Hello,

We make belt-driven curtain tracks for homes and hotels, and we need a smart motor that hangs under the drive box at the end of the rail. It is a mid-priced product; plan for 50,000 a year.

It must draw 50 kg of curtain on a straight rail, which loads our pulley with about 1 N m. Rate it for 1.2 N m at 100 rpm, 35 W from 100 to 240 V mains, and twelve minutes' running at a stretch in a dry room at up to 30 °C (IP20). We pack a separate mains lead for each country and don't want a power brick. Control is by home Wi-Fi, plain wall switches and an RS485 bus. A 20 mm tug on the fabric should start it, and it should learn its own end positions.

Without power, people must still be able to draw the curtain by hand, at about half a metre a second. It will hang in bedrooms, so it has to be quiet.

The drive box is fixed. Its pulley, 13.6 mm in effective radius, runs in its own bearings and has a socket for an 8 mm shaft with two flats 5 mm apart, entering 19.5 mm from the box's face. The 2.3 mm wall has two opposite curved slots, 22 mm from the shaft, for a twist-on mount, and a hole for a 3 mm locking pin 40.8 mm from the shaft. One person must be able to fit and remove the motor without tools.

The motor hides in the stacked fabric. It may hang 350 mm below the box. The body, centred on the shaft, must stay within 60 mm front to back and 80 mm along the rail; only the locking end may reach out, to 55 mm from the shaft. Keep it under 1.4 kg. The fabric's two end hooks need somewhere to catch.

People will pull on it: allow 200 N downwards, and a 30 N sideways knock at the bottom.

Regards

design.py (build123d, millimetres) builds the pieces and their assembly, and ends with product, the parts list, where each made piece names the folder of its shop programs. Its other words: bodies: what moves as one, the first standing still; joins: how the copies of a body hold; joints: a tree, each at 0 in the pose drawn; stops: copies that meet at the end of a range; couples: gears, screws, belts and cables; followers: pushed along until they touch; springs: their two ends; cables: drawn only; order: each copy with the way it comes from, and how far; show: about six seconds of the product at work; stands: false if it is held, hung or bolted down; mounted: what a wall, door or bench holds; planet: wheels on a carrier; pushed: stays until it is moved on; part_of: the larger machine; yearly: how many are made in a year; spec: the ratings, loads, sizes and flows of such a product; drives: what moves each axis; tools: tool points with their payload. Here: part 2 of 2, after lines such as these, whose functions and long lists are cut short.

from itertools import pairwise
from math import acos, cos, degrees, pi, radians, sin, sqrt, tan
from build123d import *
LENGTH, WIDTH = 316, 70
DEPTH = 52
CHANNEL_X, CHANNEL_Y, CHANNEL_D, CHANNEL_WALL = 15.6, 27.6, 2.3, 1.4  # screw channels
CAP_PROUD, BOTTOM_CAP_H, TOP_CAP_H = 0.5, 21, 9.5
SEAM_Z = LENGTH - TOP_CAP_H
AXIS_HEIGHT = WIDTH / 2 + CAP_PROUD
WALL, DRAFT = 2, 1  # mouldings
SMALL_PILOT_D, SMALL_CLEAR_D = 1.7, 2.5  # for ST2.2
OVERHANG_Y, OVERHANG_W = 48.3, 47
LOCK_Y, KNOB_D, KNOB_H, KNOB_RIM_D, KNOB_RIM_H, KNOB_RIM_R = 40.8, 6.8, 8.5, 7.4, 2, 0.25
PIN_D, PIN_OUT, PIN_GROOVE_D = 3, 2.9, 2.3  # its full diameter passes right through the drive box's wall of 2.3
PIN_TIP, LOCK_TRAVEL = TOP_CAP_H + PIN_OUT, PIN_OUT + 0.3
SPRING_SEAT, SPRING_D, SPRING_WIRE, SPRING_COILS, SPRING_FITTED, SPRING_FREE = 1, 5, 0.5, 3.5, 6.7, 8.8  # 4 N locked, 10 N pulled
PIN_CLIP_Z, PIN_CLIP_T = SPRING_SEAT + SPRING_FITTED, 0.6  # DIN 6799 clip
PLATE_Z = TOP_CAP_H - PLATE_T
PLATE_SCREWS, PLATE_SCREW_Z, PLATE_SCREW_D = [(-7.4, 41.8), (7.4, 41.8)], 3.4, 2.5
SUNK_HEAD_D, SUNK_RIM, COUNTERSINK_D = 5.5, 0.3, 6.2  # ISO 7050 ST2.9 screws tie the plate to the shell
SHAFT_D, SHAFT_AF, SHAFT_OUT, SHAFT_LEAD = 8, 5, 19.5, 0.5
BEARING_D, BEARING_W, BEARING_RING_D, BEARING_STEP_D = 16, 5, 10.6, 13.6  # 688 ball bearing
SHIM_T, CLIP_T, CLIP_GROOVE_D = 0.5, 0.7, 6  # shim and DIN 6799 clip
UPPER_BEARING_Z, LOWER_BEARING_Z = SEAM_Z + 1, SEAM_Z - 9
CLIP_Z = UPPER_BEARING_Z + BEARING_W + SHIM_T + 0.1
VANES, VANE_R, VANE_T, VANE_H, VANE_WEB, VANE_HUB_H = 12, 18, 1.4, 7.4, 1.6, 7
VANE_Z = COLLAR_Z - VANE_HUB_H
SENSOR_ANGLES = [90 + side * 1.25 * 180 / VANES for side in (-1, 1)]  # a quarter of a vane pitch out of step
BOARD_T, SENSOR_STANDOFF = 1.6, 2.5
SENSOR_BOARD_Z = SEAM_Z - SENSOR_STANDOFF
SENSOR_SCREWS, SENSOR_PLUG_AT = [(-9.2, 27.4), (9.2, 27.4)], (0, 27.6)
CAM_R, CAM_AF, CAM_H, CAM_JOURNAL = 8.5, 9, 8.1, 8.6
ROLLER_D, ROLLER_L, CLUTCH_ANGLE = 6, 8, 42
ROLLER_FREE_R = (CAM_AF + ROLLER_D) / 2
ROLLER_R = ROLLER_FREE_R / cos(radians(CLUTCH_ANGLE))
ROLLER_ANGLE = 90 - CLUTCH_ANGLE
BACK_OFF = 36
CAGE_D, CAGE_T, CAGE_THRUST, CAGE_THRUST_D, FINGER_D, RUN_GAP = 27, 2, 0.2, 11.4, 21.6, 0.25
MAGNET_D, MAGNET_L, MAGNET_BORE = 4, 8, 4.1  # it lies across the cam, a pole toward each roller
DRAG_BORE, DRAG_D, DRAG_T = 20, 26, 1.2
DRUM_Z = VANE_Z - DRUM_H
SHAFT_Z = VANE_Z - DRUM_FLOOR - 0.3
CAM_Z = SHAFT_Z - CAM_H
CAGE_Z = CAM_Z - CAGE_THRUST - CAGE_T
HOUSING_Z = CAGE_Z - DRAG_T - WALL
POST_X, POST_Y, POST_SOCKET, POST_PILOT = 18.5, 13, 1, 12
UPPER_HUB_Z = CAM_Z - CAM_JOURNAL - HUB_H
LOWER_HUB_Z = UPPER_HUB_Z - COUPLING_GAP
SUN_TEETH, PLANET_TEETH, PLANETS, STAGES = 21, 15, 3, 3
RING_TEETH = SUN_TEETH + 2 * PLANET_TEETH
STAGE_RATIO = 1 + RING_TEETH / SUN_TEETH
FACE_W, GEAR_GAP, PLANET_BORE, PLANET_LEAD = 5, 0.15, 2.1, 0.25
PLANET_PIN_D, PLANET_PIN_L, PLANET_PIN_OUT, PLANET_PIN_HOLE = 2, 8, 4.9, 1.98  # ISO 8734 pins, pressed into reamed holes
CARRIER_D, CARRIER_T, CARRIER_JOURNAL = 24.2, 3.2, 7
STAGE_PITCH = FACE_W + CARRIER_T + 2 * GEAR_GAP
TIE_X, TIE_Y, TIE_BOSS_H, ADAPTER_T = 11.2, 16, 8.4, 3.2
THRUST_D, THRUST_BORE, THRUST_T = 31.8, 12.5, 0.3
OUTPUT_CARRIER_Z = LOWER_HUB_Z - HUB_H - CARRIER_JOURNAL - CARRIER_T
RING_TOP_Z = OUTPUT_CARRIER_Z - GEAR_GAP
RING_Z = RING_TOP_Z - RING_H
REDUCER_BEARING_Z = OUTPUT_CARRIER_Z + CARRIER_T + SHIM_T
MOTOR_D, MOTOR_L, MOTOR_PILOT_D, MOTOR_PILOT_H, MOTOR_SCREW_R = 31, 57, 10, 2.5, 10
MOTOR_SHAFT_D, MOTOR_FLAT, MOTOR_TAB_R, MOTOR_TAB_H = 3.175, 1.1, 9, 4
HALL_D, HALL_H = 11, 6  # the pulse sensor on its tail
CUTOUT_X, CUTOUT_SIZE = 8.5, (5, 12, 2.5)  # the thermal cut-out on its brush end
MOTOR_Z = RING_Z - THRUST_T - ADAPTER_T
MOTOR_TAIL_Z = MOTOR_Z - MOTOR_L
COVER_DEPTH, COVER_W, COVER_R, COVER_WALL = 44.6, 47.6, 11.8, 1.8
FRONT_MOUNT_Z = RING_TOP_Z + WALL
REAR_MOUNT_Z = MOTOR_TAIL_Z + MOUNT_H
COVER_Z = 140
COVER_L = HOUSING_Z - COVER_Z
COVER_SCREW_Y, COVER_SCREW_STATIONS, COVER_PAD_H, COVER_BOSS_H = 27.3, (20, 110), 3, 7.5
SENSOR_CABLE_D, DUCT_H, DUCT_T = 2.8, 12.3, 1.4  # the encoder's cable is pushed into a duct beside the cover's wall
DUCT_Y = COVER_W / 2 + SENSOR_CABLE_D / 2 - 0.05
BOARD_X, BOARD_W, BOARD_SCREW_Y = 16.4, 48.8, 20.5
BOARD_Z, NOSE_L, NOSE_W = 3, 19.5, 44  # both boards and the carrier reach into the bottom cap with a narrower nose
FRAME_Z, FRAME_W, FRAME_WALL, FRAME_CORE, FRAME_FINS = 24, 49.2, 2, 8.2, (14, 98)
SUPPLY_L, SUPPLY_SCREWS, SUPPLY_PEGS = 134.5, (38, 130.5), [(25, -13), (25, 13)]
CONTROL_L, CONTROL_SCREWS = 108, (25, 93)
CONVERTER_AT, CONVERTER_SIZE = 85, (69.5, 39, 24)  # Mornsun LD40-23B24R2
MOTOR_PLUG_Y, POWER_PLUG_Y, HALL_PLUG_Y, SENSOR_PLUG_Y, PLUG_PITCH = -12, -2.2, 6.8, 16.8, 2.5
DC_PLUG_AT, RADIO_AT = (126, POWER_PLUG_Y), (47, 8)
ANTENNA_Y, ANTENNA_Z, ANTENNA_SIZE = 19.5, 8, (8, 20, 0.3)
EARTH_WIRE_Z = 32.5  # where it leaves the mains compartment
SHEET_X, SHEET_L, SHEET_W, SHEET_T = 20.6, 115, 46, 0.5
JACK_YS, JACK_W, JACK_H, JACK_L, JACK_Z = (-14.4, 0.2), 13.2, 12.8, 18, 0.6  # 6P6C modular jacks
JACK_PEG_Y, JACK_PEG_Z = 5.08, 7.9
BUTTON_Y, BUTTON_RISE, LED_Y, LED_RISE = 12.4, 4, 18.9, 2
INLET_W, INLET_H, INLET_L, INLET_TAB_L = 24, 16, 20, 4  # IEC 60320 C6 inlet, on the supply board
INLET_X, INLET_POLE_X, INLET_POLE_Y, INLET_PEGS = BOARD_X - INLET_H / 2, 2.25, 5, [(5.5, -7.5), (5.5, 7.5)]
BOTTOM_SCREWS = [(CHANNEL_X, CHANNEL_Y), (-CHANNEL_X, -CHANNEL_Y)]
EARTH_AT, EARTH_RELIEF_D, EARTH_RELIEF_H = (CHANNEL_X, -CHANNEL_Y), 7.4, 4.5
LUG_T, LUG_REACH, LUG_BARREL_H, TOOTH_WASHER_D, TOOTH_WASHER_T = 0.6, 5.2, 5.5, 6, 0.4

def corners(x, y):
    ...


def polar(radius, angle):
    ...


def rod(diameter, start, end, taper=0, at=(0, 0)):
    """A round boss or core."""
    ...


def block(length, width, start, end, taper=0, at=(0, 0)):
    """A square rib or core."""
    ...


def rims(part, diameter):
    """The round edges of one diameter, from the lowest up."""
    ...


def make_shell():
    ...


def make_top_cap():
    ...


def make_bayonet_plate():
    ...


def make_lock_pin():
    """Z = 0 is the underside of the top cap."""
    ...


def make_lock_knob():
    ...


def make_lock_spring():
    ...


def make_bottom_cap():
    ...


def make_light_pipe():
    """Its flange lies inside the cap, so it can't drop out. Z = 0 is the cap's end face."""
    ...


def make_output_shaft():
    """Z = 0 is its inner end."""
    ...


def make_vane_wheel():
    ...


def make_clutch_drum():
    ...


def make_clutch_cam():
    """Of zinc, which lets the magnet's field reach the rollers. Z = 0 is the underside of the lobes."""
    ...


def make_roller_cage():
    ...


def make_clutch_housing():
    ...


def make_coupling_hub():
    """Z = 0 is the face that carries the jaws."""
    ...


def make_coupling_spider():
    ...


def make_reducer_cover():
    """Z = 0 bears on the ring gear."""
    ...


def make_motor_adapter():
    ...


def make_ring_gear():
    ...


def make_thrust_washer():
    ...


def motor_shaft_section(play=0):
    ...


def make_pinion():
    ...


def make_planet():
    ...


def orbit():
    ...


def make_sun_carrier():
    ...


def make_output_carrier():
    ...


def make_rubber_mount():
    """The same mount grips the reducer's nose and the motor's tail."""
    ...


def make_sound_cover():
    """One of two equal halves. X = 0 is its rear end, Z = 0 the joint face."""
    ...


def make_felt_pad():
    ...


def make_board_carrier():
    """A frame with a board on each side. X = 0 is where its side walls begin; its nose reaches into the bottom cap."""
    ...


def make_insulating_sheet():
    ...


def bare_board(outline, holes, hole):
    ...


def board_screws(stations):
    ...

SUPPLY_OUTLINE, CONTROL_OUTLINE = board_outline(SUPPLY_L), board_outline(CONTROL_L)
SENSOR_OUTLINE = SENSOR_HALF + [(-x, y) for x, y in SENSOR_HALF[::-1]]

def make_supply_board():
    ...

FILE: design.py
def make_control_board():
    pegs = [(JACK_Z + JACK_PEG_Z - BOARD_Z, side * JACK_PEG_Y - y) for y in JACK_YS for side in (-1, 1)]
    return bare_board(CONTROL_OUTLINE, board_screws(CONTROL_SCREWS) + pegs, 3.2)


def make_sensor_board():
    return bare_board(SENSOR_OUTLINE, SENSOR_SCREWS, SMALL_CLEAR_D)


# Bought parts: outer shapes, without solder pins, balls, windings or threads


def make_motor_stator():
    """Z = 0 is the mounting face."""
    with BuildPart() as can:
        add(rod(MOTOR_D, 0, -MOTOR_L))
        fillet(can.edges().filter_by(GeomType.CIRCLE), 0.8)
        add(rod(MOTOR_PILOT_D, MOTOR_PILOT_H, -MOTOR_L - MOTOR_PILOT_H))
        add(rod(HALL_D, -MOTOR_L, -MOTOR_L - HALL_H))
        add(rod(22.8, -4.5, 4 - MOTOR_L), mode=Mode.SUBTRACT)
        add(rod(MOTOR_SHAFT_D + 0.04, MOTOR_PILOT_H, -MOTOR_L - 1.5), mode=Mode.SUBTRACT)
        for side in (-1, 1):
            add(rod(3, 0, -4, 0, (side * MOTOR_SCREW_R, 0)), mode=Mode.SUBTRACT)
            add(block(2.8, 0.5, -MOTOR_L, -MOTOR_L - MOTOR_TAB_H, 0, (0, side * MOTOR_TAB_R)))
    return can.part


def make_motor_rotor():
    with BuildPart() as rotor:
        add(rod(MOTOR_SHAFT_D, MOTOR_PILOT_H + 0.5, -MOTOR_L - 1))
        extrude(motor_shaft_section(), RING_Z + FACE_W - MOTOR_Z)
        add(rod(22, -7, -43))
        add(rod(8, -4.6, 4.1 - MOTOR_L))
    return rotor.part


def make_ring(outer, inner, height):
    with BuildPart() as ring:
        with BuildSketch():
            Circle(outer / 2)
            Circle(inner / 2, mode=Mode.SUBTRACT)
        extrude(amount=height)
    return ring.part


def make_planet_pin():
    with BuildPart() as pin:
        add(rod(PLANET_PIN_D, 0, PLANET_PIN_L))
        chamfer(rims(pin, PLANET_PIN_D), 0.2)
    return pin.part


def make_thermal_cutout():
    with BuildPart() as cutout:
        Box(*CUTOUT_SIZE, align=(Align.CENTER, Align.CENTER, Align.MAX))
        fillet(cutout.edges().filter_by(Axis.Z), 0.8)
    return cutout.part


def make_e_clip(groove, outer, thickness):
    with BuildPart() as clip:
        with BuildSketch():
            Circle(outer / 2)
            Circle(groove / 2, mode=Mode.SUBTRACT)
            Rectangle(outer, 0.88 * groove, align=(Align.MIN, Align.CENTER), mode=Mode.SUBTRACT)
        extrude(amount=thickness)
    return clip.part


def make_pan_screw(diameter, length, head, height, point=0):
    with BuildPart() as screw:
        add(rod(head, 0, height))
        fillet(screw.edges().sort_by(Axis.Z)[-1], 0.45 * height)
        add(rod(diameter, 0, point - length))
        if point:
            add(rod(diameter, point - length, -length, 26))
        with BuildSketch(Plane.XY.offset(height)):
            with PolarLocations(0, 2, angular_range=180):
                Rectangle(0.5 * head, 0.12 * head)
        extrude(amount=-0.6 * height, mode=Mode.SUBTRACT)
    return screw.part


def make_shell_screw():
    """ISO 7050 ST2.9 x 19; Z = 0 is the top of its head."""
    with BuildPart() as screw:
        add(rod(SUNK_HEAD_D, 0, -SUNK_RIM))
        add(rod(SUNK_HEAD_D, -SUNK_RIM, -1.7, 45))
        add(rod(2.9, 0, -16.7))
        add(rod(2.9, -16.7, -19, 26))
        with BuildSketch():
            with PolarLocations(0, 2, angular_range=180):
                Rectangle(2.8, 0.7)
        extrude(amount=-1.3, mode=Mode.SUBTRACT)
    return screw.part


def make_motor_screw():
    with BuildPart() as screw:
        add(rod(6.7, 0, -1.85, 45))
        add(rod(3, 0, -6))
        with BuildSketch():
            RegularPolygon(1, 6, major_radius=False)
        extrude(amount=-1.3, mode=Mode.SUBTRACT)
    return screw.part


def make_converter():
    with BuildPart() as converter:
        Box(*CONVERTER_SIZE, align=(Align.CENTER, Align.CENTER, Align.MIN))
        fillet(converter.edges().filter_by(Axis.Z), 1.5)
    return converter.part


def make_photo_interrupter():
    with BuildPart() as fork:
        add(block(13, 6, 0, 10.8))
        add(block(5, 6, 3, 10.8), mode=Mode.SUBTRACT)
    return fork.part


def make_modular_jack():
    """Its mouth is at X = 0 and it stands on Z = 0."""
    with BuildPart() as jack:
        Box(JACK_L, JACK_W, JACK_H, align=(Align.MIN, Align.CENTER, Align.MIN))
        with BuildSketch(Plane.YZ):
            for width, bottom, height in ((9.9, 4.4, 6.9), (6.2, 2.8, 1.6), (4.1, 1.4, 1.4)):
                with Locations((0, bottom)):
                    Rectangle(width, height, align=(Align.CENTER, Align.MIN))
        extrude(amount=13, mode=Mode.SUBTRACT)
    return jack.part


def make_mains_inlet():
    """IEC 60320 C6 for a board: live and neutral go down into the board, earth has a solder tab behind. Z = 0 is its face."""
    poles = [(-INLET_POLE_X, -INLET_POLE_Y), (-INLET_POLE_X, INLET_POLE_Y), (INLET_POLE_X, 0)]
    with BuildPart() as inlet:
        with BuildSketch():
            RectangleRounded(INLET_H, INLET_W, 3)
        extrude(amount=INLET_L)
        with BuildSketch():
            with Locations(poles):
                Circle(4.4)
        extrude(amount=16, mode=Mode.SUBTRACT)
        for at, pin_d, tip in zip(poles, (2.36, 2.36, 3.2), (3, 3, 1.5)):  # the earth pin is thicker and makes first
            add(rod(pin_d, tip, 16, 0, at))
        add(block(0.8, 2.8, INLET_L, INLET_L + INLET_TAB_L, 0, poles[-1]))
    return inlet.part


def make_earth_lug():
    """Its barrel reaches into the shell, whose wall and the board carrier stop it from turning. Z = 0 lies on the shell's end."""
    with BuildPart() as lug:
        with BuildSketch():
            Circle(2.75)
            with Locations((-LUG_REACH / 2, 0)):
                SlotCenterToCenter(LUG_REACH, 3)
            Circle(1.6, mode=Mode.SUBTRACT)
        extrude(amount=-LUG_T)
        add(rod(3, 0, LUG_BARREL_H, 0, (-LUG_REACH, 0)))
    return lug.part


def make_antenna():
    with BuildPart() as antenna:
        Box(*ANTENNA_SIZE, align=(Align.CENTER, Align.CENTER, Align.MIN))
    return antenna.part



MOTOR_FRAME = Plane((0, 0, AXIS_HEIGHT), x_dir=(0, 1, 0), z_dir=(1, 0, 0)).location
FLIP = Rot(0, 180, 0)


def axial(z, at=(0, 0), turn=0):
    """For a piece whose own Z lies along the shaft."""
    return MOTOR_FRAME * Pos(*at, z) * Rot(0, 0, turn)


def lengthwise(z, roll=0):
    """For a piece whose own X lies along the shaft; roll turns it about that axis."""
    return Pos(z, 0, AXIS_HEIGHT) * Rot(90 + roll, 0, 0)


def point(x, y, z):
    """A point of the motor's frame in the product's."""
    return [z, x, AXIS_HEIGHT + y]


def planet_places(stage):
    return [axial(RING_Z + GEAR_GAP + stage * STAGE_PITCH, at, k * 360 / PLANETS) for k, at in enumerate(orbit())]


SUPPLY_PLACE = lengthwise(BOARD_Z) * Pos(Z=-BOARD_X - BOARD_T)
CONTROL_PLACE = lengthwise(BOARD_Z, 180) * Pos(Z=-BOARD_X - BOARD_T)
SENSOR_PLACE = axial(SENSOR_BOARD_Z) * FLIP

if __name__ == "__main__":
    outer_ring, inner_ring = make_ring(BEARING_D, BEARING_RING_D + 0.4, BEARING_W), make_ring(BEARING_RING_D, SHAFT_D, BEARING_W)
    bearing_zs = (UPPER_BEARING_Z, LOWER_BEARING_Z, REDUCER_BEARING_Z)
    shim, roller = make_ring(10, SHAFT_D + 0.1, SHIM_T), rod(ROLLER_D, 0, ROLLER_L)
    short_screw, long_screw = make_pan_screw(2.9, 9.5, 5.5, 2.4, 2.3), make_pan_screw(2.9, 13, 5.5, 2.4, 2.3)
    tie_screw, sensor_screw = make_pan_screw(2.9, 25, 5.5, 2.4, 2.3), make_pan_screw(2.2, 6.5, 4.2, 1.8, 1.7)
    plate_screw, motor_screw, shell_screw = make_pan_screw(PLATE_SCREW_D, 6, 5, 2.1), make_motor_screw(), make_shell_screw()
    hub, mount, cover, felt = make_coupling_hub(), make_rubber_mount(), make_sound_cover(), make_felt_pad()
    planet, sun_carrier, fork, jack = make_planet(), make_sun_carrier(), make_photo_interrupter(), make_modular_jack()
    planet_pin = make_planet_pin()
    assembly = Compound(
        children=[
            axial(BOTTOM_CAP_H) * make_shell(),  # Shell-1
            axial(SEAM_Z) * make_top_cap(),  # Top cap-1
            axial(0) * make_bottom_cap(),  # Bottom cap-1
            axial(SEAM_Z + PLATE_Z) * make_bayonet_plate(),  # Bayonet plate-1
            axial(SEAM_Z, (0, LOCK_Y)) * make_lock_pin(),  # Lock pin-1
            axial(SEAM_Z, (0, LOCK_Y)) * make_lock_knob(),  # Lock knob-1
            axial(SEAM_Z + SPRING_SEAT, (0, LOCK_Y)) * make_lock_spring(),  # Lock spring-1
            axial(SEAM_Z + PIN_CLIP_Z + 0.05, (0, LOCK_Y), 90) * make_e_clip(PIN_GROOVE_D, 6, PIN_CLIP_T),  # Lock clip-1
            axial(SHAFT_Z) * make_output_shaft(),  # Output shaft-1
            *[axial(z) * outer_ring for z in bearing_zs],  # Bearing outer ring
            *[axial(z) * inner_ring for z in bearing_zs],  # Bearing inner ring
            *[axial(z) * shim for z in (UPPER_BEARING_Z + BEARING_W, REDUCER_BEARING_Z - SHIM_T)],  # Shim
            axial(CLIP_Z, turn=90) * make_e_clip(CLIP_GROOVE_D, 12, CLIP_T),  # Shaft clip-1
            axial(VANE_Z) * make_vane_wheel(),  # Encoder vane wheel-1
            SENSOR_PLACE * make_sensor_board(),  # Sensor board-1
            *[SENSOR_PLACE * Location((*polar(VANE_R, a), BOARD_T), a) * fork for a in SENSOR_ANGLES],
            axial(DRUM_Z) * make_clutch_drum(),  # Clutch drum-1
            axial(CAM_Z) * make_clutch_cam(),  # Clutch cam-1
            axial(CAM_Z + CAM_H / 2) * Rot(90, 0, 0) * Pos(Z=-MAGNET_L / 2) * rod(MAGNET_D, 0, MAGNET_L),  # Clutch magnet-1
            axial(CAGE_Z, turn=ROLLER_ANGLE) * make_roller_cage(),  # Roller cage-1
            *[axial(CAGE_Z + CAGE_T, polar(ROLLER_R, ROLLER_ANGLE + a)) * roller for a in (0, 180)],  # Clutch roller
            axial(HOUSING_Z + WALL) * make_ring(DRAG_D, DRAG_BORE, DRAG_T),  # Drag washer-1
            axial(HOUSING_Z) * make_clutch_housing(),  # Clutch housing-1
            axial(UPPER_HUB_Z) * FLIP * hub,  # Coupling hub-1
            axial(LOWER_HUB_Z) * hub,  # Coupling hub-2
            axial(LOWER_HUB_Z) * make_coupling_spider(),  # Coupling spider-1
            axial(RING_TOP_Z) * make_reducer_cover(),  # Reducer cover-1
            axial(RING_Z) * make_ring_gear(),  # Ring gear-1
            axial(OUTPUT_CARRIER_Z) * make_output_carrier(),  # Output carrier-1
            *[axial(RING_Z + k * STAGE_PITCH - CARRIER_T) * sun_carrier for k in (1, 2)],  # Sun carrier
            *[place * planet for place in planet_places(0)],  # Acetal planet
            *[place * planet for place in planet_places(1) + planet_places(2)],  # Steel planet
            *[axial(RING_Z + k * STAGE_PITCH - CARRIER_T - PLANET_PIN_OUT, at) * planet_pin for k in range(1, STAGES + 1) for at in orbit()],  # Planet pin
            axial(RING_Z + GEAR_GAP) * make_pinion(),  # Pinion-1
            axial(RING_Z - THRUST_T) * make_thrust_washer(),  # Thrust washer-1
            axial(MOTOR_Z) * make_motor_adapter(),  # Motor adapter-1
            axial(MOTOR_Z) * make_motor_stator(),  # Motor stator-1
            axial(MOTOR_Z) * make_motor_rotor(),  # Motor rotor-1
            axial(MOTOR_TAIL_Z, (CUTOUT_X, 0)) * make_thermal_cutout(),  # Thermal cut-out-1
            axial(FRONT_MOUNT_Z) * mount,  # Rubber mount-1
            axial(REAR_MOUNT_Z) * FLIP * mount,  # Rubber mount-2
            *[lengthwise(COVER_Z, roll) * cover for roll in (0, 180)],  # Sound cover
            *[lengthwise(COVER_Z + COVER_L / 2, roll) * Pos(Z=COVER_DEPTH / 2) * felt for roll in (0, 180)],  # Felt pad
            lengthwise(FRAME_Z) * make_board_carrier(),  # Board carrier-1
            lengthwise(COVER_Z - SHEET_L / 2, 180) * Pos(Z=SHEET_X) * make_insulating_sheet(),  # Insulating sheet-1
            SUPPLY_PLACE * make_supply_board(),  # Supply board-1
            SUPPLY_PLACE * Pos(CONVERTER_AT, 0, BOARD_T) * make_converter(),  # Power converter-1
            CONTROL_PLACE * make_control_board(),  # Control board-1
            *[CONTROL_PLACE * Pos(JACK_Z - BOARD_Z, -y, BOARD_T) * jack for y in JACK_YS],  # Modular jack
            axial(JACK_Z, (INLET_X, 0)) * make_mains_inlet(),  # Mains inlet-1
            axial(0, (LED_RISE - BOARD_X, LED_Y)) * make_light_pipe(),  # Light pipe-1
            lengthwise(ANTENNA_Z) * Pos(0, ANTENNA_Y, WALL) * make_antenna(),  # Antenna-1
            axial(BOTTOM_CAP_H, EARTH_AT) * make_earth_lug(),  # Earth lug-1
            axial(BOTTOM_CAP_H - LUG_T, EARTH_AT) * FLIP * make_ring(TOOTH_WASHER_D, 3.2, TOOTH_WASHER_T),  # Earth washer-1
            axial(BOTTOM_CAP_H - TOOTH_WASHER_T - LUG_T, EARTH_AT) * FLIP * short_screw,  # Earth screw-1
            *[axial(LENGTH - (COUNTERSINK_D - SUNK_HEAD_D) / 2 + SUNK_RIM, at) * shell_screw for at in corners(CHANNEL_X, CHANNEL_Y)],  # Shell screw
            *[axial(BOTTOM_CAP_H - WALL, at) * FLIP * long_screw for at in BOTTOM_SCREWS],  # Cap screw
            *[axial(SEAM_Z + WALL + POST_SOCKET, at) * long_screw for at in corners(POST_X, POST_Y)],  # Housing screw
            *[axial(SEAM_Z + PLATE_SCREW_Z, at) * FLIP * plate_screw for at in PLATE_SCREWS],  # Plate screw, thread lock
            *[SENSOR_PLACE * Pos(*at, BOARD_T) * sensor_screw for at in SENSOR_SCREWS],  # Sensor screw
            *[axial(MOTOR_Z + ADAPTER_T - 0.15, (side * MOTOR_SCREW_R, 0)) * motor_screw for side in (-1, 1)],  # Motor screw, thread lock
            *[axial(MOTOR_Z, at) * FLIP * tie_screw for at in corners(TIE_X, TIE_Y)],  # Tie screw
            *[lengthwise(COVER_Z, roll) * Pos(x, -COVER_SCREW_Y, COVER_PAD_H) * short_screw for roll in (0, 180) for x in COVER_SCREW_STATIONS],  # Cover screw
            *[SUPPLY_PLACE * Pos(*at) * FLIP * short_screw for at in board_screws(SUPPLY_SCREWS)],  # Board screw
            *[CONTROL_PLACE * Pos(*at) * FLIP * short_screw for at in board_screws(CONTROL_SCREWS)],  # Board screw
        ]
    )


def copies(name, first, last):
    return [f"{name}-{k}" for k in range(first, last + 1)]


def made(material, finish, folder, **more):
    return {"folder": folder, "material": material, "finish": finish, **more}


def hinge(name, on, moves, z, at=(0, 0), **more):
    return {"name": name, "type": "hinge", "on": on, "moves": moves, "at": point(*at, z), "axis": FORWARD, **more}


def put(names, way, travel):
    return {"put": [names] if isinstance(names, str) else names, "from": way, "travel": travel}


def pinned(carrier, stage):
    return {"group": f"stage {stage + 1}", "steps": [{"put": [carrier]}, put(PIN_COPIES[stage], BACK, 10)]}


def lead(diameter, colour, *route):
    """A wire on the fixed body through points of the motor's frame, each with its heading."""
    return {"d": diameter, "finish": f"{colour} plastic", "through": [["frame", point(*at), [way[2], way[0], way[1]]] for at, way in route]}


def plugged(y, depth):
    """The last length of a wire, through the mouth of a socket on the control board's front edge to its contact."""
    return [((3 - BOARD_X, y, BOARD_Z + CONTROL_L - inside), ASTERN) for inside in (0, depth)]


FORWARD, BACK, NEAR, FAR, UP = [1, 0, 0], [-1, 0, 0], [0, -1, 0], [0, 1, 0], [0, 0, 1]
AHEAD, ASTERN = (0, 0, 1), (0, 0, -1)
WHITE = "#e4e5e3 plastic"
MOTOR_NAME = "brushed DC motor 3157, 24 V 17 W, 0.04 N m at 4030 rpm, with suppression capacitors and Hall pulse sensor"
PLANET_COPIES = copies("Acetal planet", 1, PLANETS) + copies("Steel planet", 1, 2 * PLANETS)
PIN_COPIES = [copies("Planet pin", s * PLANETS + 1, (s + 1) * PLANETS) for s in range(STAGES)]
# Each stage: the sun's joint and copy, then the carrier's joint and body
GEAR_STAGES = [
    ("motor", "Pinion-1", "first carrier", "first carrier"),
    ("first carrier", "Sun carrier-1", "second carrier", "second carrier"),
    ("second carrier", "Sun carrier-2", "output", "cam"),
]

product = {
    "name": "Smart curtain track motor",
    "yearly": 50000,
    "part_of": "curtain track",
    "stands": False,
    "mounted": ["Bayonet plate-1"],
    "pieces": {
        "Shell": made("aluminium 6063-T6", "#e4e5e3 paint", "shell"),
        "Top cap": made("PBT-GF30", WHITE, "top_cap"),
        "Bottom cap": made("ABS V0", WHITE, "bottom_cap"),
        "Bayonet plate": made("structural steel S355", "zinc steel", "bayonet_plate"),
        "Lock pin": made("cold-heading steel C10C", "zinc steel", "lock_pin"),
        "Lock knob": made("acetal (POM)", WHITE, "lock_knob"),
        "Lock spring": made("spring steel", "zinc steel", "lock_spring"),
        "Output shaft": made("steel C45", "nickel", "output_shaft"),
        "Encoder vane wheel": made("acetal (POM)", "black plastic", "vane_wheel"),
        "Clutch drum": made("sintered steel", "steel", "clutch_drum"),
        "Clutch cam": made("zinc", "zinc", "clutch_cam"),
        "Roller cage": made("acetal (POM)", "white plastic", "roller_cage"),
        "Clutch housing": made("PA6-GF30", "dark grey plastic", "clutch_housing"),
        "Coupling hub": made("sintered steel", "steel", "coupling_hub"),
        "Coupling spider": made("TPU", "#c0281e plastic", "coupling_spider"),
        "Reducer cover": made("PA6-GF30", "black plastic", "reducer_cover"),
        "Motor adapter": made("PA6-GF30", "black plastic", "motor_adapter"),
        "Ring gear": made("sintered steel", "steel", "ring_gear"),
        "Output carrier": made("sintered steel", "steel", "output_carrier"),
        "Sun carrier": made("sintered steel", "steel", "sun_carrier"),
        "Pinion": made("sintered steel", "steel", "pinion"),
        "Acetal planet": made("acetal (POM)", "white plastic", "acetal_planet"),
        "Steel planet": made("case-hardening steel 16MnCr5", "steel", "steel_planet"),
        "Thrust washer": made("spring steel", "steel", "thrust_washer"),
        "Rubber mount": made("rubber NBR", "black rubber", "rubber_mount"),
        "Sound cover": made("ABS V0", "grey plastic", "sound_cover"),
        "Felt pad": made("felt", "dark grey felt", "felt_pad"),
        "Board carrier": made("PC V0", "light grey plastic", "board_carrier"),
        "Insulating sheet": made("PET", "white plastic", "insulating_sheet"),
        "Light pipe": made("PC", "clear", "light_pipe"),
        "Supply board": made("FR4", "green", "supply_board"),
        "Control board": made("FR4", "green", "control_board"),
        "Sensor board": made("FR4", "green", "sensor_board"),
        "Motor stator": {
            "bought": MOTOR_NAME, "material": "steel", "finish": "zinc steel", "grams": 125,
            "threads": [{"male": False, "d": 3, "pitch": 0.5, "from": [x, 0, 0], "to": [x, 0, -4]} for x in (-MOTOR_SCREW_R, MOTOR_SCREW_R)],
        },
        "Motor rotor": {"bought": MOTOR_NAME, "material": "steel", "finish": "copper", "grams": 75},
        "Thermal cut-out": {"bought": "bimetal thermal cut-out 90 C, normally closed, self-resetting, 24 V DC 3 A, with two leads", "material": "plastic", "finish": "white plastic", "grams": 1},
        "Planet pin": {"bought": "hardened and ground dowel pin ISO 8734 2 m6 x 8", "material": "bearing steel 100Cr6", "finish": "steel", "grams": 0.2},
        "Bearing outer ring": {"bought": "BEARING 688"},
        "Bearing inner ring": {"bought": "BEARING 688"},
        "Shim": {"bought": "shim washer 8 x 10 x 0.5", "material": "steel", "finish": "steel", "grams": 0.15},
        "Shaft clip": {"bought": "DIN6799 6"},
        "Lock clip": {"bought": "DIN6799 2.3"},
        "Drag washer": {"bought": "light wave spring washer 20 x 26 x 0.2, three waves, 3 high when free, 24 N at 1.2", "material": "spring steel", "finish": "blackened steel", "grams": 0.4},
        "Clutch magnet": {"bought": "MAGNET 4x8"},
        "Clutch roller": {"bought": "hardened cylindrical roller 6 x 8, DIN 5402", "material": "bearing steel 100Cr6", "finish": "steel", "grams": 1.8},
        "Power converter": {"bought": "AC-DC converter module LD40-23B24R2, 100-240 V in, 24 V 40 W out, isolated", "material": "plastic", "finish": "black plastic", "grams": 100},
        "Encoder photo-interrupter": {"bought": "slotted photo-interrupter ITR9608, encoder sensor", "material": "plastic", "finish": "black plastic", "grams": 0.6},
        "Modular jack": {"bought": "modular jack 6P6C, right angle", "material": "plastic", "finish": "grey plastic", "grams": 2.5},
        "Mains inlet": {"bought": "mains inlet socket IEC 60320 C6, 250 V 2.5 A, right angle, for a board, with earth tab", "material": "plastic", "finish": "black plastic", "grams": 8},
        "Antenna": {"bought": "adhesive flex antenna 2.4 GHz, 20 x 8, with U.FL lead", "material": "plastic", "finish": "black plastic", "grams": 0.5},
        "Earth lug": {"bought": "crimp ring terminal M3, bent 90 degrees, 0.75 mm2", "material": "copper", "finish": "tin", "grams": 0.5},
        "Earth washer": {"bought": "toothed lock washer DIN 6797 3.2, captive on its screw", "material": "spring steel", "finish": "zinc steel", "grams": 0.05},
        "Earth screw": {"bought": "TAPPING 2.9x9.5"},
        "Shell screw": {
            "bought": "countersunk tapping screw ISO 7050 ST2.9 x 19", "material": "steel", "finish": "zinc steel", "grams": 0.8,
            "threads": [{"male": True, "d": 2.9, "pitch": -1.1, "from": [0, 0, -1.7], "to": [0, 0, -19]}],
        },
        "Cap screw": {"bought": "TAPPING 2.9x13"},
        "Housing screw": {"bought": "TAPPING 2.9x13"},
        "Tie screw": {"bought": "TAPPING 2.9x25"},
        "Cover screw": {"bought": "TAPPING 2.9x9.5"},
        "Board screw": {"bought": "TAPPING 2.9x9.5"},
        "Sensor screw": {"bought": "TAPPING 2.2x6.5"},
        "Plate screw, thread lock": {"bought": "ISO7045 M2.5x6"},
        "Motor screw, thread lock": {"bought": "ISO10642 M3x6"},
    },
    "bodies": {
        "frame": ["Shell-1"],
        "cam": ["Clutch cam-1", "Clutch magnet-1", "Coupling hub-1", "Coupling spider-1", "Coupling hub-2", "Output carrier-1", "Bearing inner ring-3", "Shim-2", *PIN_COPIES[2]],
        "cage": ["Roller cage-1"],
        "roller 1": ["Clutch roller-1"],
        "roller 2": ["Clutch roller-2"],
        "shaft": ["Output shaft-1", "Clutch drum-1", "Encoder vane wheel-1", "Bearing inner ring-1", "Bearing inner ring-2", "Shim-1", "Shaft clip-1"],
        "second carrier": ["Sun carrier-2", *PIN_COPIES[1]],
        "first carrier": ["Sun carrier-1", *PIN_COPIES[0]],
        "rotor": ["Motor rotor-1", "Pinion-1"],
        **{f"planet {k + 1}": [name] for k, name in enumerate(PLANET_COPIES)},
        "lock": ["Lock pin-1", "Lock knob-1", "Lock clip-1"],
    },
    "joins": [
        ["Lock knob-1", "Lock pin-1", "press"],  # a push fit; the pin's head takes the pull
        ["Bearing outer ring-1", "Top cap-1", "press"],
        ["Bearing outer ring-2", "Top cap-1", "press"],
        ["Bearing outer ring-3", "Reducer cover-1", "press"],
        *[[name, "Output shaft-1", "glue"] for name in copies("Bearing inner ring", 1, 2)],  # slip fits with retaining compound
        ["Bearing inner ring-3", "Output carrier-1", "press"],
        ["Clutch drum-1", "Output shaft-1", "glue"],  # retaining compound; the flats carry the torque
        ["Clutch magnet-1", "Clutch cam-1", "glue"],
        # Retaining compound fills the hubs' play; the flats carry the torque, and the spider keeps them on their shoulders
        ["Coupling hub-1", "Clutch cam-1", "glue"],
        ["Coupling hub-2", "Output carrier-1", "glue"],
        *[[pin, carrier, "press"] for pins, carrier in zip(PIN_COPIES, ("Sun carrier-1", "Sun carrier-2", "Output carrier-1")) for pin in pins],
        ["Thermal cut-out-1", "Motor stator-1", "glue"],  # heat-conducting adhesive
        ["Pinion-1", "Motor rotor-1", "glue"],  # retaining compound; the flat carries the torque
        ["Light pipe-1", "Bottom cap-1", "glue"],
        ["Antenna-1", "Board carrier-1", "glue"],
        ["Insulating sheet-1", "Board carrier-1", "glue"],
        ["Mains inlet-1", "Supply board-1", "solder"],
        ["Power converter-1", "Supply board-1", "solder"],
        ["Power converter-1", "Supply board-1", "glue"],  # silicone takes its weight off the pins
        *[[f"Felt pad-{k}", f"Sound cover-{k}", "glue"] for k in (1, 2)],
        *[[name, "Control board-1", "solder"] for name in copies("Modular jack", 1, 2)],
        *[[name, "Sensor board-1", "solder"] for name in copies("Encoder photo-interrupter", 1, 2)],
    ],
    "joints": [
        # The driven axis: the gearmotor turns the cam, whose flats hold the rollers in the drum's pockets
        hinge("output", "frame", "cam", CAM_Z),
        # The cage rides on the cam's journal, and the drag on it makes it lag until the rollers seat. Half way through
        # its range the cam is centred and the rollers are in; at the far end it drives the other way
        hinge("clutch", "cam", "cage", CAGE_Z, range=[0, 2 * CLUTCH_ANGLE], holds_by="load"),
        *[
            {"name": f"roller {k + 1}", "type": "slide", "on": "cage", "moves": f"roller {k + 1}", "at": point(*polar(ROLLER_R, a), CAM_Z),
             "axis": [0, *polar(1, a)], "range": [ROLLER_FREE_R - ROLLER_R, 0]}
            for k, a in enumerate((ROLLER_ANGLE, ROLLER_ANGLE + 180))
        ],
        # The shaft runs in the top cap's bearings, and only the rollers or the curtain turn it
        hinge("shaft", "frame", "shaft", LOWER_BEARING_Z),
        hinge("second carrier", "frame", "second carrier", RING_Z + 2 * STAGE_PITCH),
        hinge("first carrier", "frame", "first carrier", RING_Z + STAGE_PITCH),
        hinge("motor", "frame", "rotor", MOTOR_Z),
        *[
            hinge(f"planet {s * PLANETS + k + 1}", stage[3], f"planet {s * PLANETS + k + 1}", RING_Z + s * STAGE_PITCH + FACE_W / 2, at)
            for s, stage in enumerate(GEAR_STAGES)
            for k, at in enumerate(orbit())
        ],
        {"name": "lock", "type": "slide", "on": "frame", "moves": "lock", "at": point(0, LOCK_Y, SEAM_Z), "axis": BACK, "range": [0, LOCK_TRAVEL]},
    ],
    "stops": [
        {"joint": "lock", "at": 0, "between": ["Lock knob-1", "Top cap-1"]},
        {"joint": "lock", "at": LOCK_TRAVEL, "between": ["Lock clip-1", "Top cap-1"]},
    ],
    "couples": [
        *[{"follows": sun, "drive": carrier, "ratio": STAGE_RATIO, "between": [sun_copy, PLANET_COPIES[s * PLANETS]], "planet": True}
          for s, (sun, sun_copy, carrier, _) in reversed(list(enumerate(GEAR_STAGES)))],
        *[{"follows": f"planet {k + 1}", "drive": GEAR_STAGES[k // PLANETS][2], "ratio": -RING_TEETH / PLANET_TEETH, "between": [name, "Ring gear-1"], "planet": True}
          for k, name in enumerate(PLANET_COPIES)],
    ],
    "followers": [
        # Neither a spring nor weight pushes the rollers in: the magnet in the cam pulls them
        *[{"joint": f"roller {k}", "between": [f"Clutch roller-{k}", "Clutch cam-1"], "toward": -1} for k in (1, 2)],
        {"joint": "shaft", "between": ["Clutch drum-1", "Clutch roller-1", "Clutch roller-2"], "pushed": True},
    ],
    "springs": [{"copy": "Lock spring-1", "from": ["frame", point(0, LOCK_Y, SEAM_Z + SPRING_SEAT)], "to": ["lock", point(0, LOCK_Y, SEAM_Z + PIN_CLIP_Z)]}],
    # Greased, the reducer gives 85%; at 78%, 0.04 N m x 40.3, less 0.06 of clutch drag, is still 1.2 N m, and the bridge's
    # current limit gives the peak. Duty is short-time, 12 minutes, in which the motor warms by 57 K
    "drives": [{"joint": "output", "by": ["Motor stator-1", "Motor rotor-1"], "rated": 1.2, "peak": 1.6, "speed": 600, "brake": False}],
    # The rail carries the 50 kg of curtain; the shaft feels them as about 1 N m of drag on a pulley of R13.6
    "tools": [{"on": "Output shaft-1", "at": point(0, 0, LENGTH + SHAFT_OUT), "payload_kg": 0}],

    # Rails: 100-240 V AC, 0.9 A, from the inlet through fuse F1 to the converter, all on the supply board; 24 V, 1.67 A, from the
    # converter to the control board, which takes 1.46 A at most and clamps the rail when the curtain drives the motor;
    # 3.3 V, 0.5 A, from its step-down converter for radio, bus driver and sensors.
    # Motor: bridge DRV8870, 1.05 A rated, limited to 1.38 A, by two 0.33 mm2 (AWG 22) wires, one of them through the thermal cut-out.
    # The motor's Hall sensor counts the back-off that frees the clutch: one input of the controller, by a three-core cable.
    # Encoder: two inputs, by a four-core cable. Wall switches and RS485: the two modular jacks. No brake, fan or stop button.
    # All plugs are keyed, and each lead joins pin 1 to pin 1. No wire goes to the bottom cap.
    "cables": [
        # Earth is hooked and soldered to the inlet's tab, and has its own screw in the shell
        lead(2, "green", ((INLET_X + INLET_POLE_X, 0, JACK_Z + INLET_L + INLET_TAB_L), AHEAD), ((10.6, -8, EARTH_WIRE_Z), (0, -1, 0)),
             ((10.5, -21, EARTH_WIRE_Z + 0.5), (0, -1, 0)), ((EARTH_AT[0] - LUG_REACH, EARTH_AT[1], BOTTOM_CAP_H + LUG_BARREL_H), ASTERN)),
        # Pin 1 of both 24 V plugs lies toward +Y
        *[
            lead(1.5, colour, ((BOARD_X - 7, y, BOARD_Z + DC_PLUG_AT[0]), (-1, 0, 0)), ((-6.5, y, BOARD_Z + DC_PLUG_AT[0]), (-1, 0, 0)),
                 ((3 - BOARD_X, y, BOARD_Z + DC_PLUG_AT[0] - 7), ASTERN), *plugged(y, 6))
            for y, colour in ((POWER_PLUG_Y + PLUG_PITCH / 2, "red"), (POWER_PLUG_Y - PLUG_PITCH / 2, "black"))
        ],
        lead(1.5, "red", ((0, MOTOR_TAB_R, MOTOR_TAIL_Z - MOTOR_TAB_H), ASTERN), ((CUTOUT_X / 2, 6, MOTOR_TAIL_Z - 9.5), (0.8, -0.6, 0)),
             ((CUTOUT_X, 3, MOTOR_TAIL_Z - CUTOUT_SIZE[2]), AHEAD)),
        lead(1.5, "red", ((CUTOUT_X, -3, MOTOR_TAIL_Z - CUTOUT_SIZE[2]), ASTERN), ((1.4, -1.9, COVER_Z + 1), (-0.3, 0, -1)),
             ((-7, -7, 129), (-0.6, -0.4, -0.7)), *plugged(MOTOR_PLUG_Y + PLUG_PITCH, 6)),
        lead(1.5, "black", ((0, -MOTOR_TAB_R, MOTOR_TAIL_Z - MOTOR_TAB_H), ASTERN), ((-0.6, -3.2, COVER_Z + 1), ASTERN),
             ((-8, -10, 128), (-0.6, -0.5, -0.6)), *plugged(MOTOR_PLUG_Y - PLUG_PITCH, 6)),
        lead(2.2, "grey", ((0, 0, MOTOR_TAIL_Z - HALL_H), ASTERN), ((0, 1.2, COVER_Z), ASTERN), ((-8, 4.5, 127), (-0.7, 0.3, -0.7)), *plugged(HALL_PLUG_Y, 4)),
        lead(SENSOR_CABLE_D, "grey", ((*SENSOR_PLUG_AT, SENSOR_BOARD_Z - BOARD_T - 4), ASTERN),
             *[((-COVER_BOSS_H - SENSOR_CABLE_D / 2 - 0.1, DUCT_Y, z), ASTERN) for z in (HOUSING_Z + 3, COVER_Z)], *plugged(SENSOR_PLUG_Y, 4)),
        # The antenna's coaxial lead stays on the low-voltage side of the partition, and ends on the U.FL socket of the radio module
        lead(1.1, "black", ((-WALL - 0.9, ANTENNA_Y - 6, ANTENNA_Z + ANTENNA_SIZE[0] / 2 - 1), AHEAD), ((-4, 13, 26), AHEAD), ((-5, -3, 36), (0, -1, 0.3)),
             ((-9, -18, 47), AHEAD), ((3.5 - BOARD_X, -RADIO_AT[1] - 4, BOARD_Z + RADIO_AT[0] + 6), (-0.3, 1, 0))),
    ],
    # The antenna's lead is pressed on before the control board is screwed down, the other plugs go in at the carrier's open front bay
    # before the shell goes on, and the gears are greased as they are stacked
    "order": [
        {"group": "head", "steps": [
            {"put": ["Top cap-1"]},
            put(["Bearing outer ring-1", "Bearing inner ring-1"], FORWARD, 15),
            put(["Bearing outer ring-2", "Bearing inner ring-2"], BACK, 15),
            put("Output shaft-1", BACK, 45),  # it slips through both bearings, so no pressing force passes through their balls
            put("Shim-1", FORWARD, 30),
            {"put": ["Shaft clip-1"], "path": [[0, 0, -11], [30, 0, 0]]},
            {"group": "knob", "steps": [{"put": ["Lock knob-1"]}, put("Lock pin-1", BACK, 25)]},
            put("@knob", BACK, 25),
            put("Lock spring-1", FORWARD, 15),
            {"put": ["Lock clip-1"], "path": [[0, 0, -6], [15, 0, 0]]},
            {"group": "encoder", "steps": [{"put": ["Sensor board-1"]}, put(copies("Encoder photo-interrupter", 1, 2), BACK, 10)]},
            put("@encoder", BACK, 30),
            put(copies("Sensor screw", 1, 2), BACK, 20),
            put("Encoder vane wheel-1", BACK, 20),
            put("Clutch drum-1", BACK, 20),
            {"group": "clutch", "steps": [
                {"put": ["Clutch housing-1"]},
                put("Drag washer-1", FORWARD, 40),
                put("Roller cage-1", FORWARD, 40),
                {"group": "cam", "steps": [{"put": ["Clutch cam-1"]}, put("Clutch magnet-1", UP, 15)]},
                put("@cam", FORWARD, 50),
                put(copies("Clutch roller", 1, 2), FORWARD, 40),
                put("Coupling hub-1", BACK, 15),
            ]},
            put("@clutch", BACK, 45),
            put(copies("Housing screw", 1, 4), FORWARD, 25),
            put("Bayonet plate-1", FORWARD, 25),
            put(copies("Plate screw, thread lock", 1, 2), BACK, 60),
            put("Coupling spider-1", BACK, 15),
            # The reducer is stacked nose down: each set of planets drops on to pins that point up
            {"group": "gearmotor", "steps": [
                {"put": ["Reducer cover-1"]},
                put(["Bearing outer ring-3", "Bearing inner ring-3"], BACK, 20),
                put("Shim-2", BACK, 20),
                pinned("Output carrier-1", 2),
                put("@stage 3", BACK, 30),  # a sleeve through the cover's nose backs the inner ring
                put("Coupling hub-2", FORWARD, 15),
                put("Ring gear-1", BACK, 20),
                put(copies("Steel planet", 4, 6), BACK, 25),
                pinned("Sun carrier-2", 1),
                put("@stage 2", BACK, 25),
                put(copies("Steel planet", 1, 3), BACK, 25),
                pinned("Sun carrier-1", 0),
                put("@stage 1", BACK, 25),
                put(copies("Acetal planet", 1, 3), BACK, 25),
                put("Thrust washer-1", BACK, 15),
                {"group": "motor", "steps": [
                    {"put": ["Motor stator-1", "Motor rotor-1"]},
                    put("Thermal cut-out-1", BACK, 15),
                    put("Motor adapter-1", FORWARD, 15),
                    put(copies("Motor screw, thread lock", 1, 2), FORWARD, 15),
                    put("Pinion-1", FORWARD, 15),
                ]},
                put("@motor", BACK, 20),
                put(copies("Tie screw", 1, 4), BACK, 30),
                put("Rubber mount-1", FORWARD, 30),
                put("Rubber mount-2", BACK, 20),
            ]},
            put("@gearmotor", BACK, 20),
            {"group": "electronics", "steps": [
                {"put": ["Board carrier-1"]},
                {"group": "supply", "steps": [{"put": ["Supply board-1"]}, put(["Power converter-1", "Mains inlet-1"], NEAR, 10)]},
                put("@supply", FAR, 35),
                put(copies("Board screw", 1, 4), FAR, 15),
                put("Insulating sheet-1", FAR, 10),
                put("Antenna-1", NEAR, 20),
                {"group": "control", "steps": [{"put": ["Control board-1"]}, put(copies("Modular jack", 1, 2), FAR, 10)]},
                put("@control", NEAR, 20),
                put(copies("Board screw", 5, 8), NEAR, 15),
            ]},
            put("Sound cover-2", FAR, 30),
            put("@electronics", NEAR, 50),
            put("Sound cover-1", NEAR, 30),
            put(copies("Cover screw", 1, 2), NEAR, 25),
            put(copies("Cover screw", 3, 4), FAR, 25),
            put("Felt pad-1", NEAR, 10),
            put("Felt pad-2", FAR, 10),
        ]},
        {"put": ["@head"]},
        put("Shell-1", BACK, 310),
        put(copies("Shell screw", 1, 4), FORWARD, 30),
        put("Earth lug-1", BACK, 30),
        {"group": "earth screw", "steps": [{"put": ["Earth screw-1"]}, put("Earth washer-1", FORWARD, 12)]},
        put("@earth screw", BACK, 35),
        {"group": "base", "steps": [{"put": ["Bottom cap-1"]}, put("Light pipe-1", FORWARD, 25)]},
        put("@base", BACK, 35),
        put(copies("Cap screw", 1, 2), BACK, 35),
    ],
    "show": [
        {"move": {"lock": LOCK_TRAVEL}, "seconds": 0.5},
        {"move": {"lock": 0}, "seconds": 0.4},
        {"move": {"output": 1440}, "seconds": 2.6, "steady": True},
        {"move": {"output": 1440 - BACK_OFF, "clutch": BACK_OFF}, "seconds": 0.5},
        {"move": {"shaft": 1080}, "seconds": 1.2},
        {"move": {"output": 1440 - 2 * CLUTCH_ANGLE, "clutch": 2 * CLUTCH_ANGLE}, "seconds": 0.3},
        {"move": {"output": 360}, "seconds": 1.8, "steady": True},
    ],
    "spec": {
        "size": [LENGTH + SHAFT_OUT, DEPTH + 2 * CAP_PROUD, AXIS_HEIGHT + OVERHANG_Y],
        "grams": 1100,
        "volts": 230,
        "watts": 35,
        "ip": 20,
        # Rated torque, a hand that pulls the motor down, and a knock at its free end
        "loads": [{"joint": "output", "newton_metres": 1.2}, {"on": "Shell-1", "newtons": 200, "way": BACK}, {"on": "Bottom cap-1", "newtons": 30, "way": FAR}],
    },
}
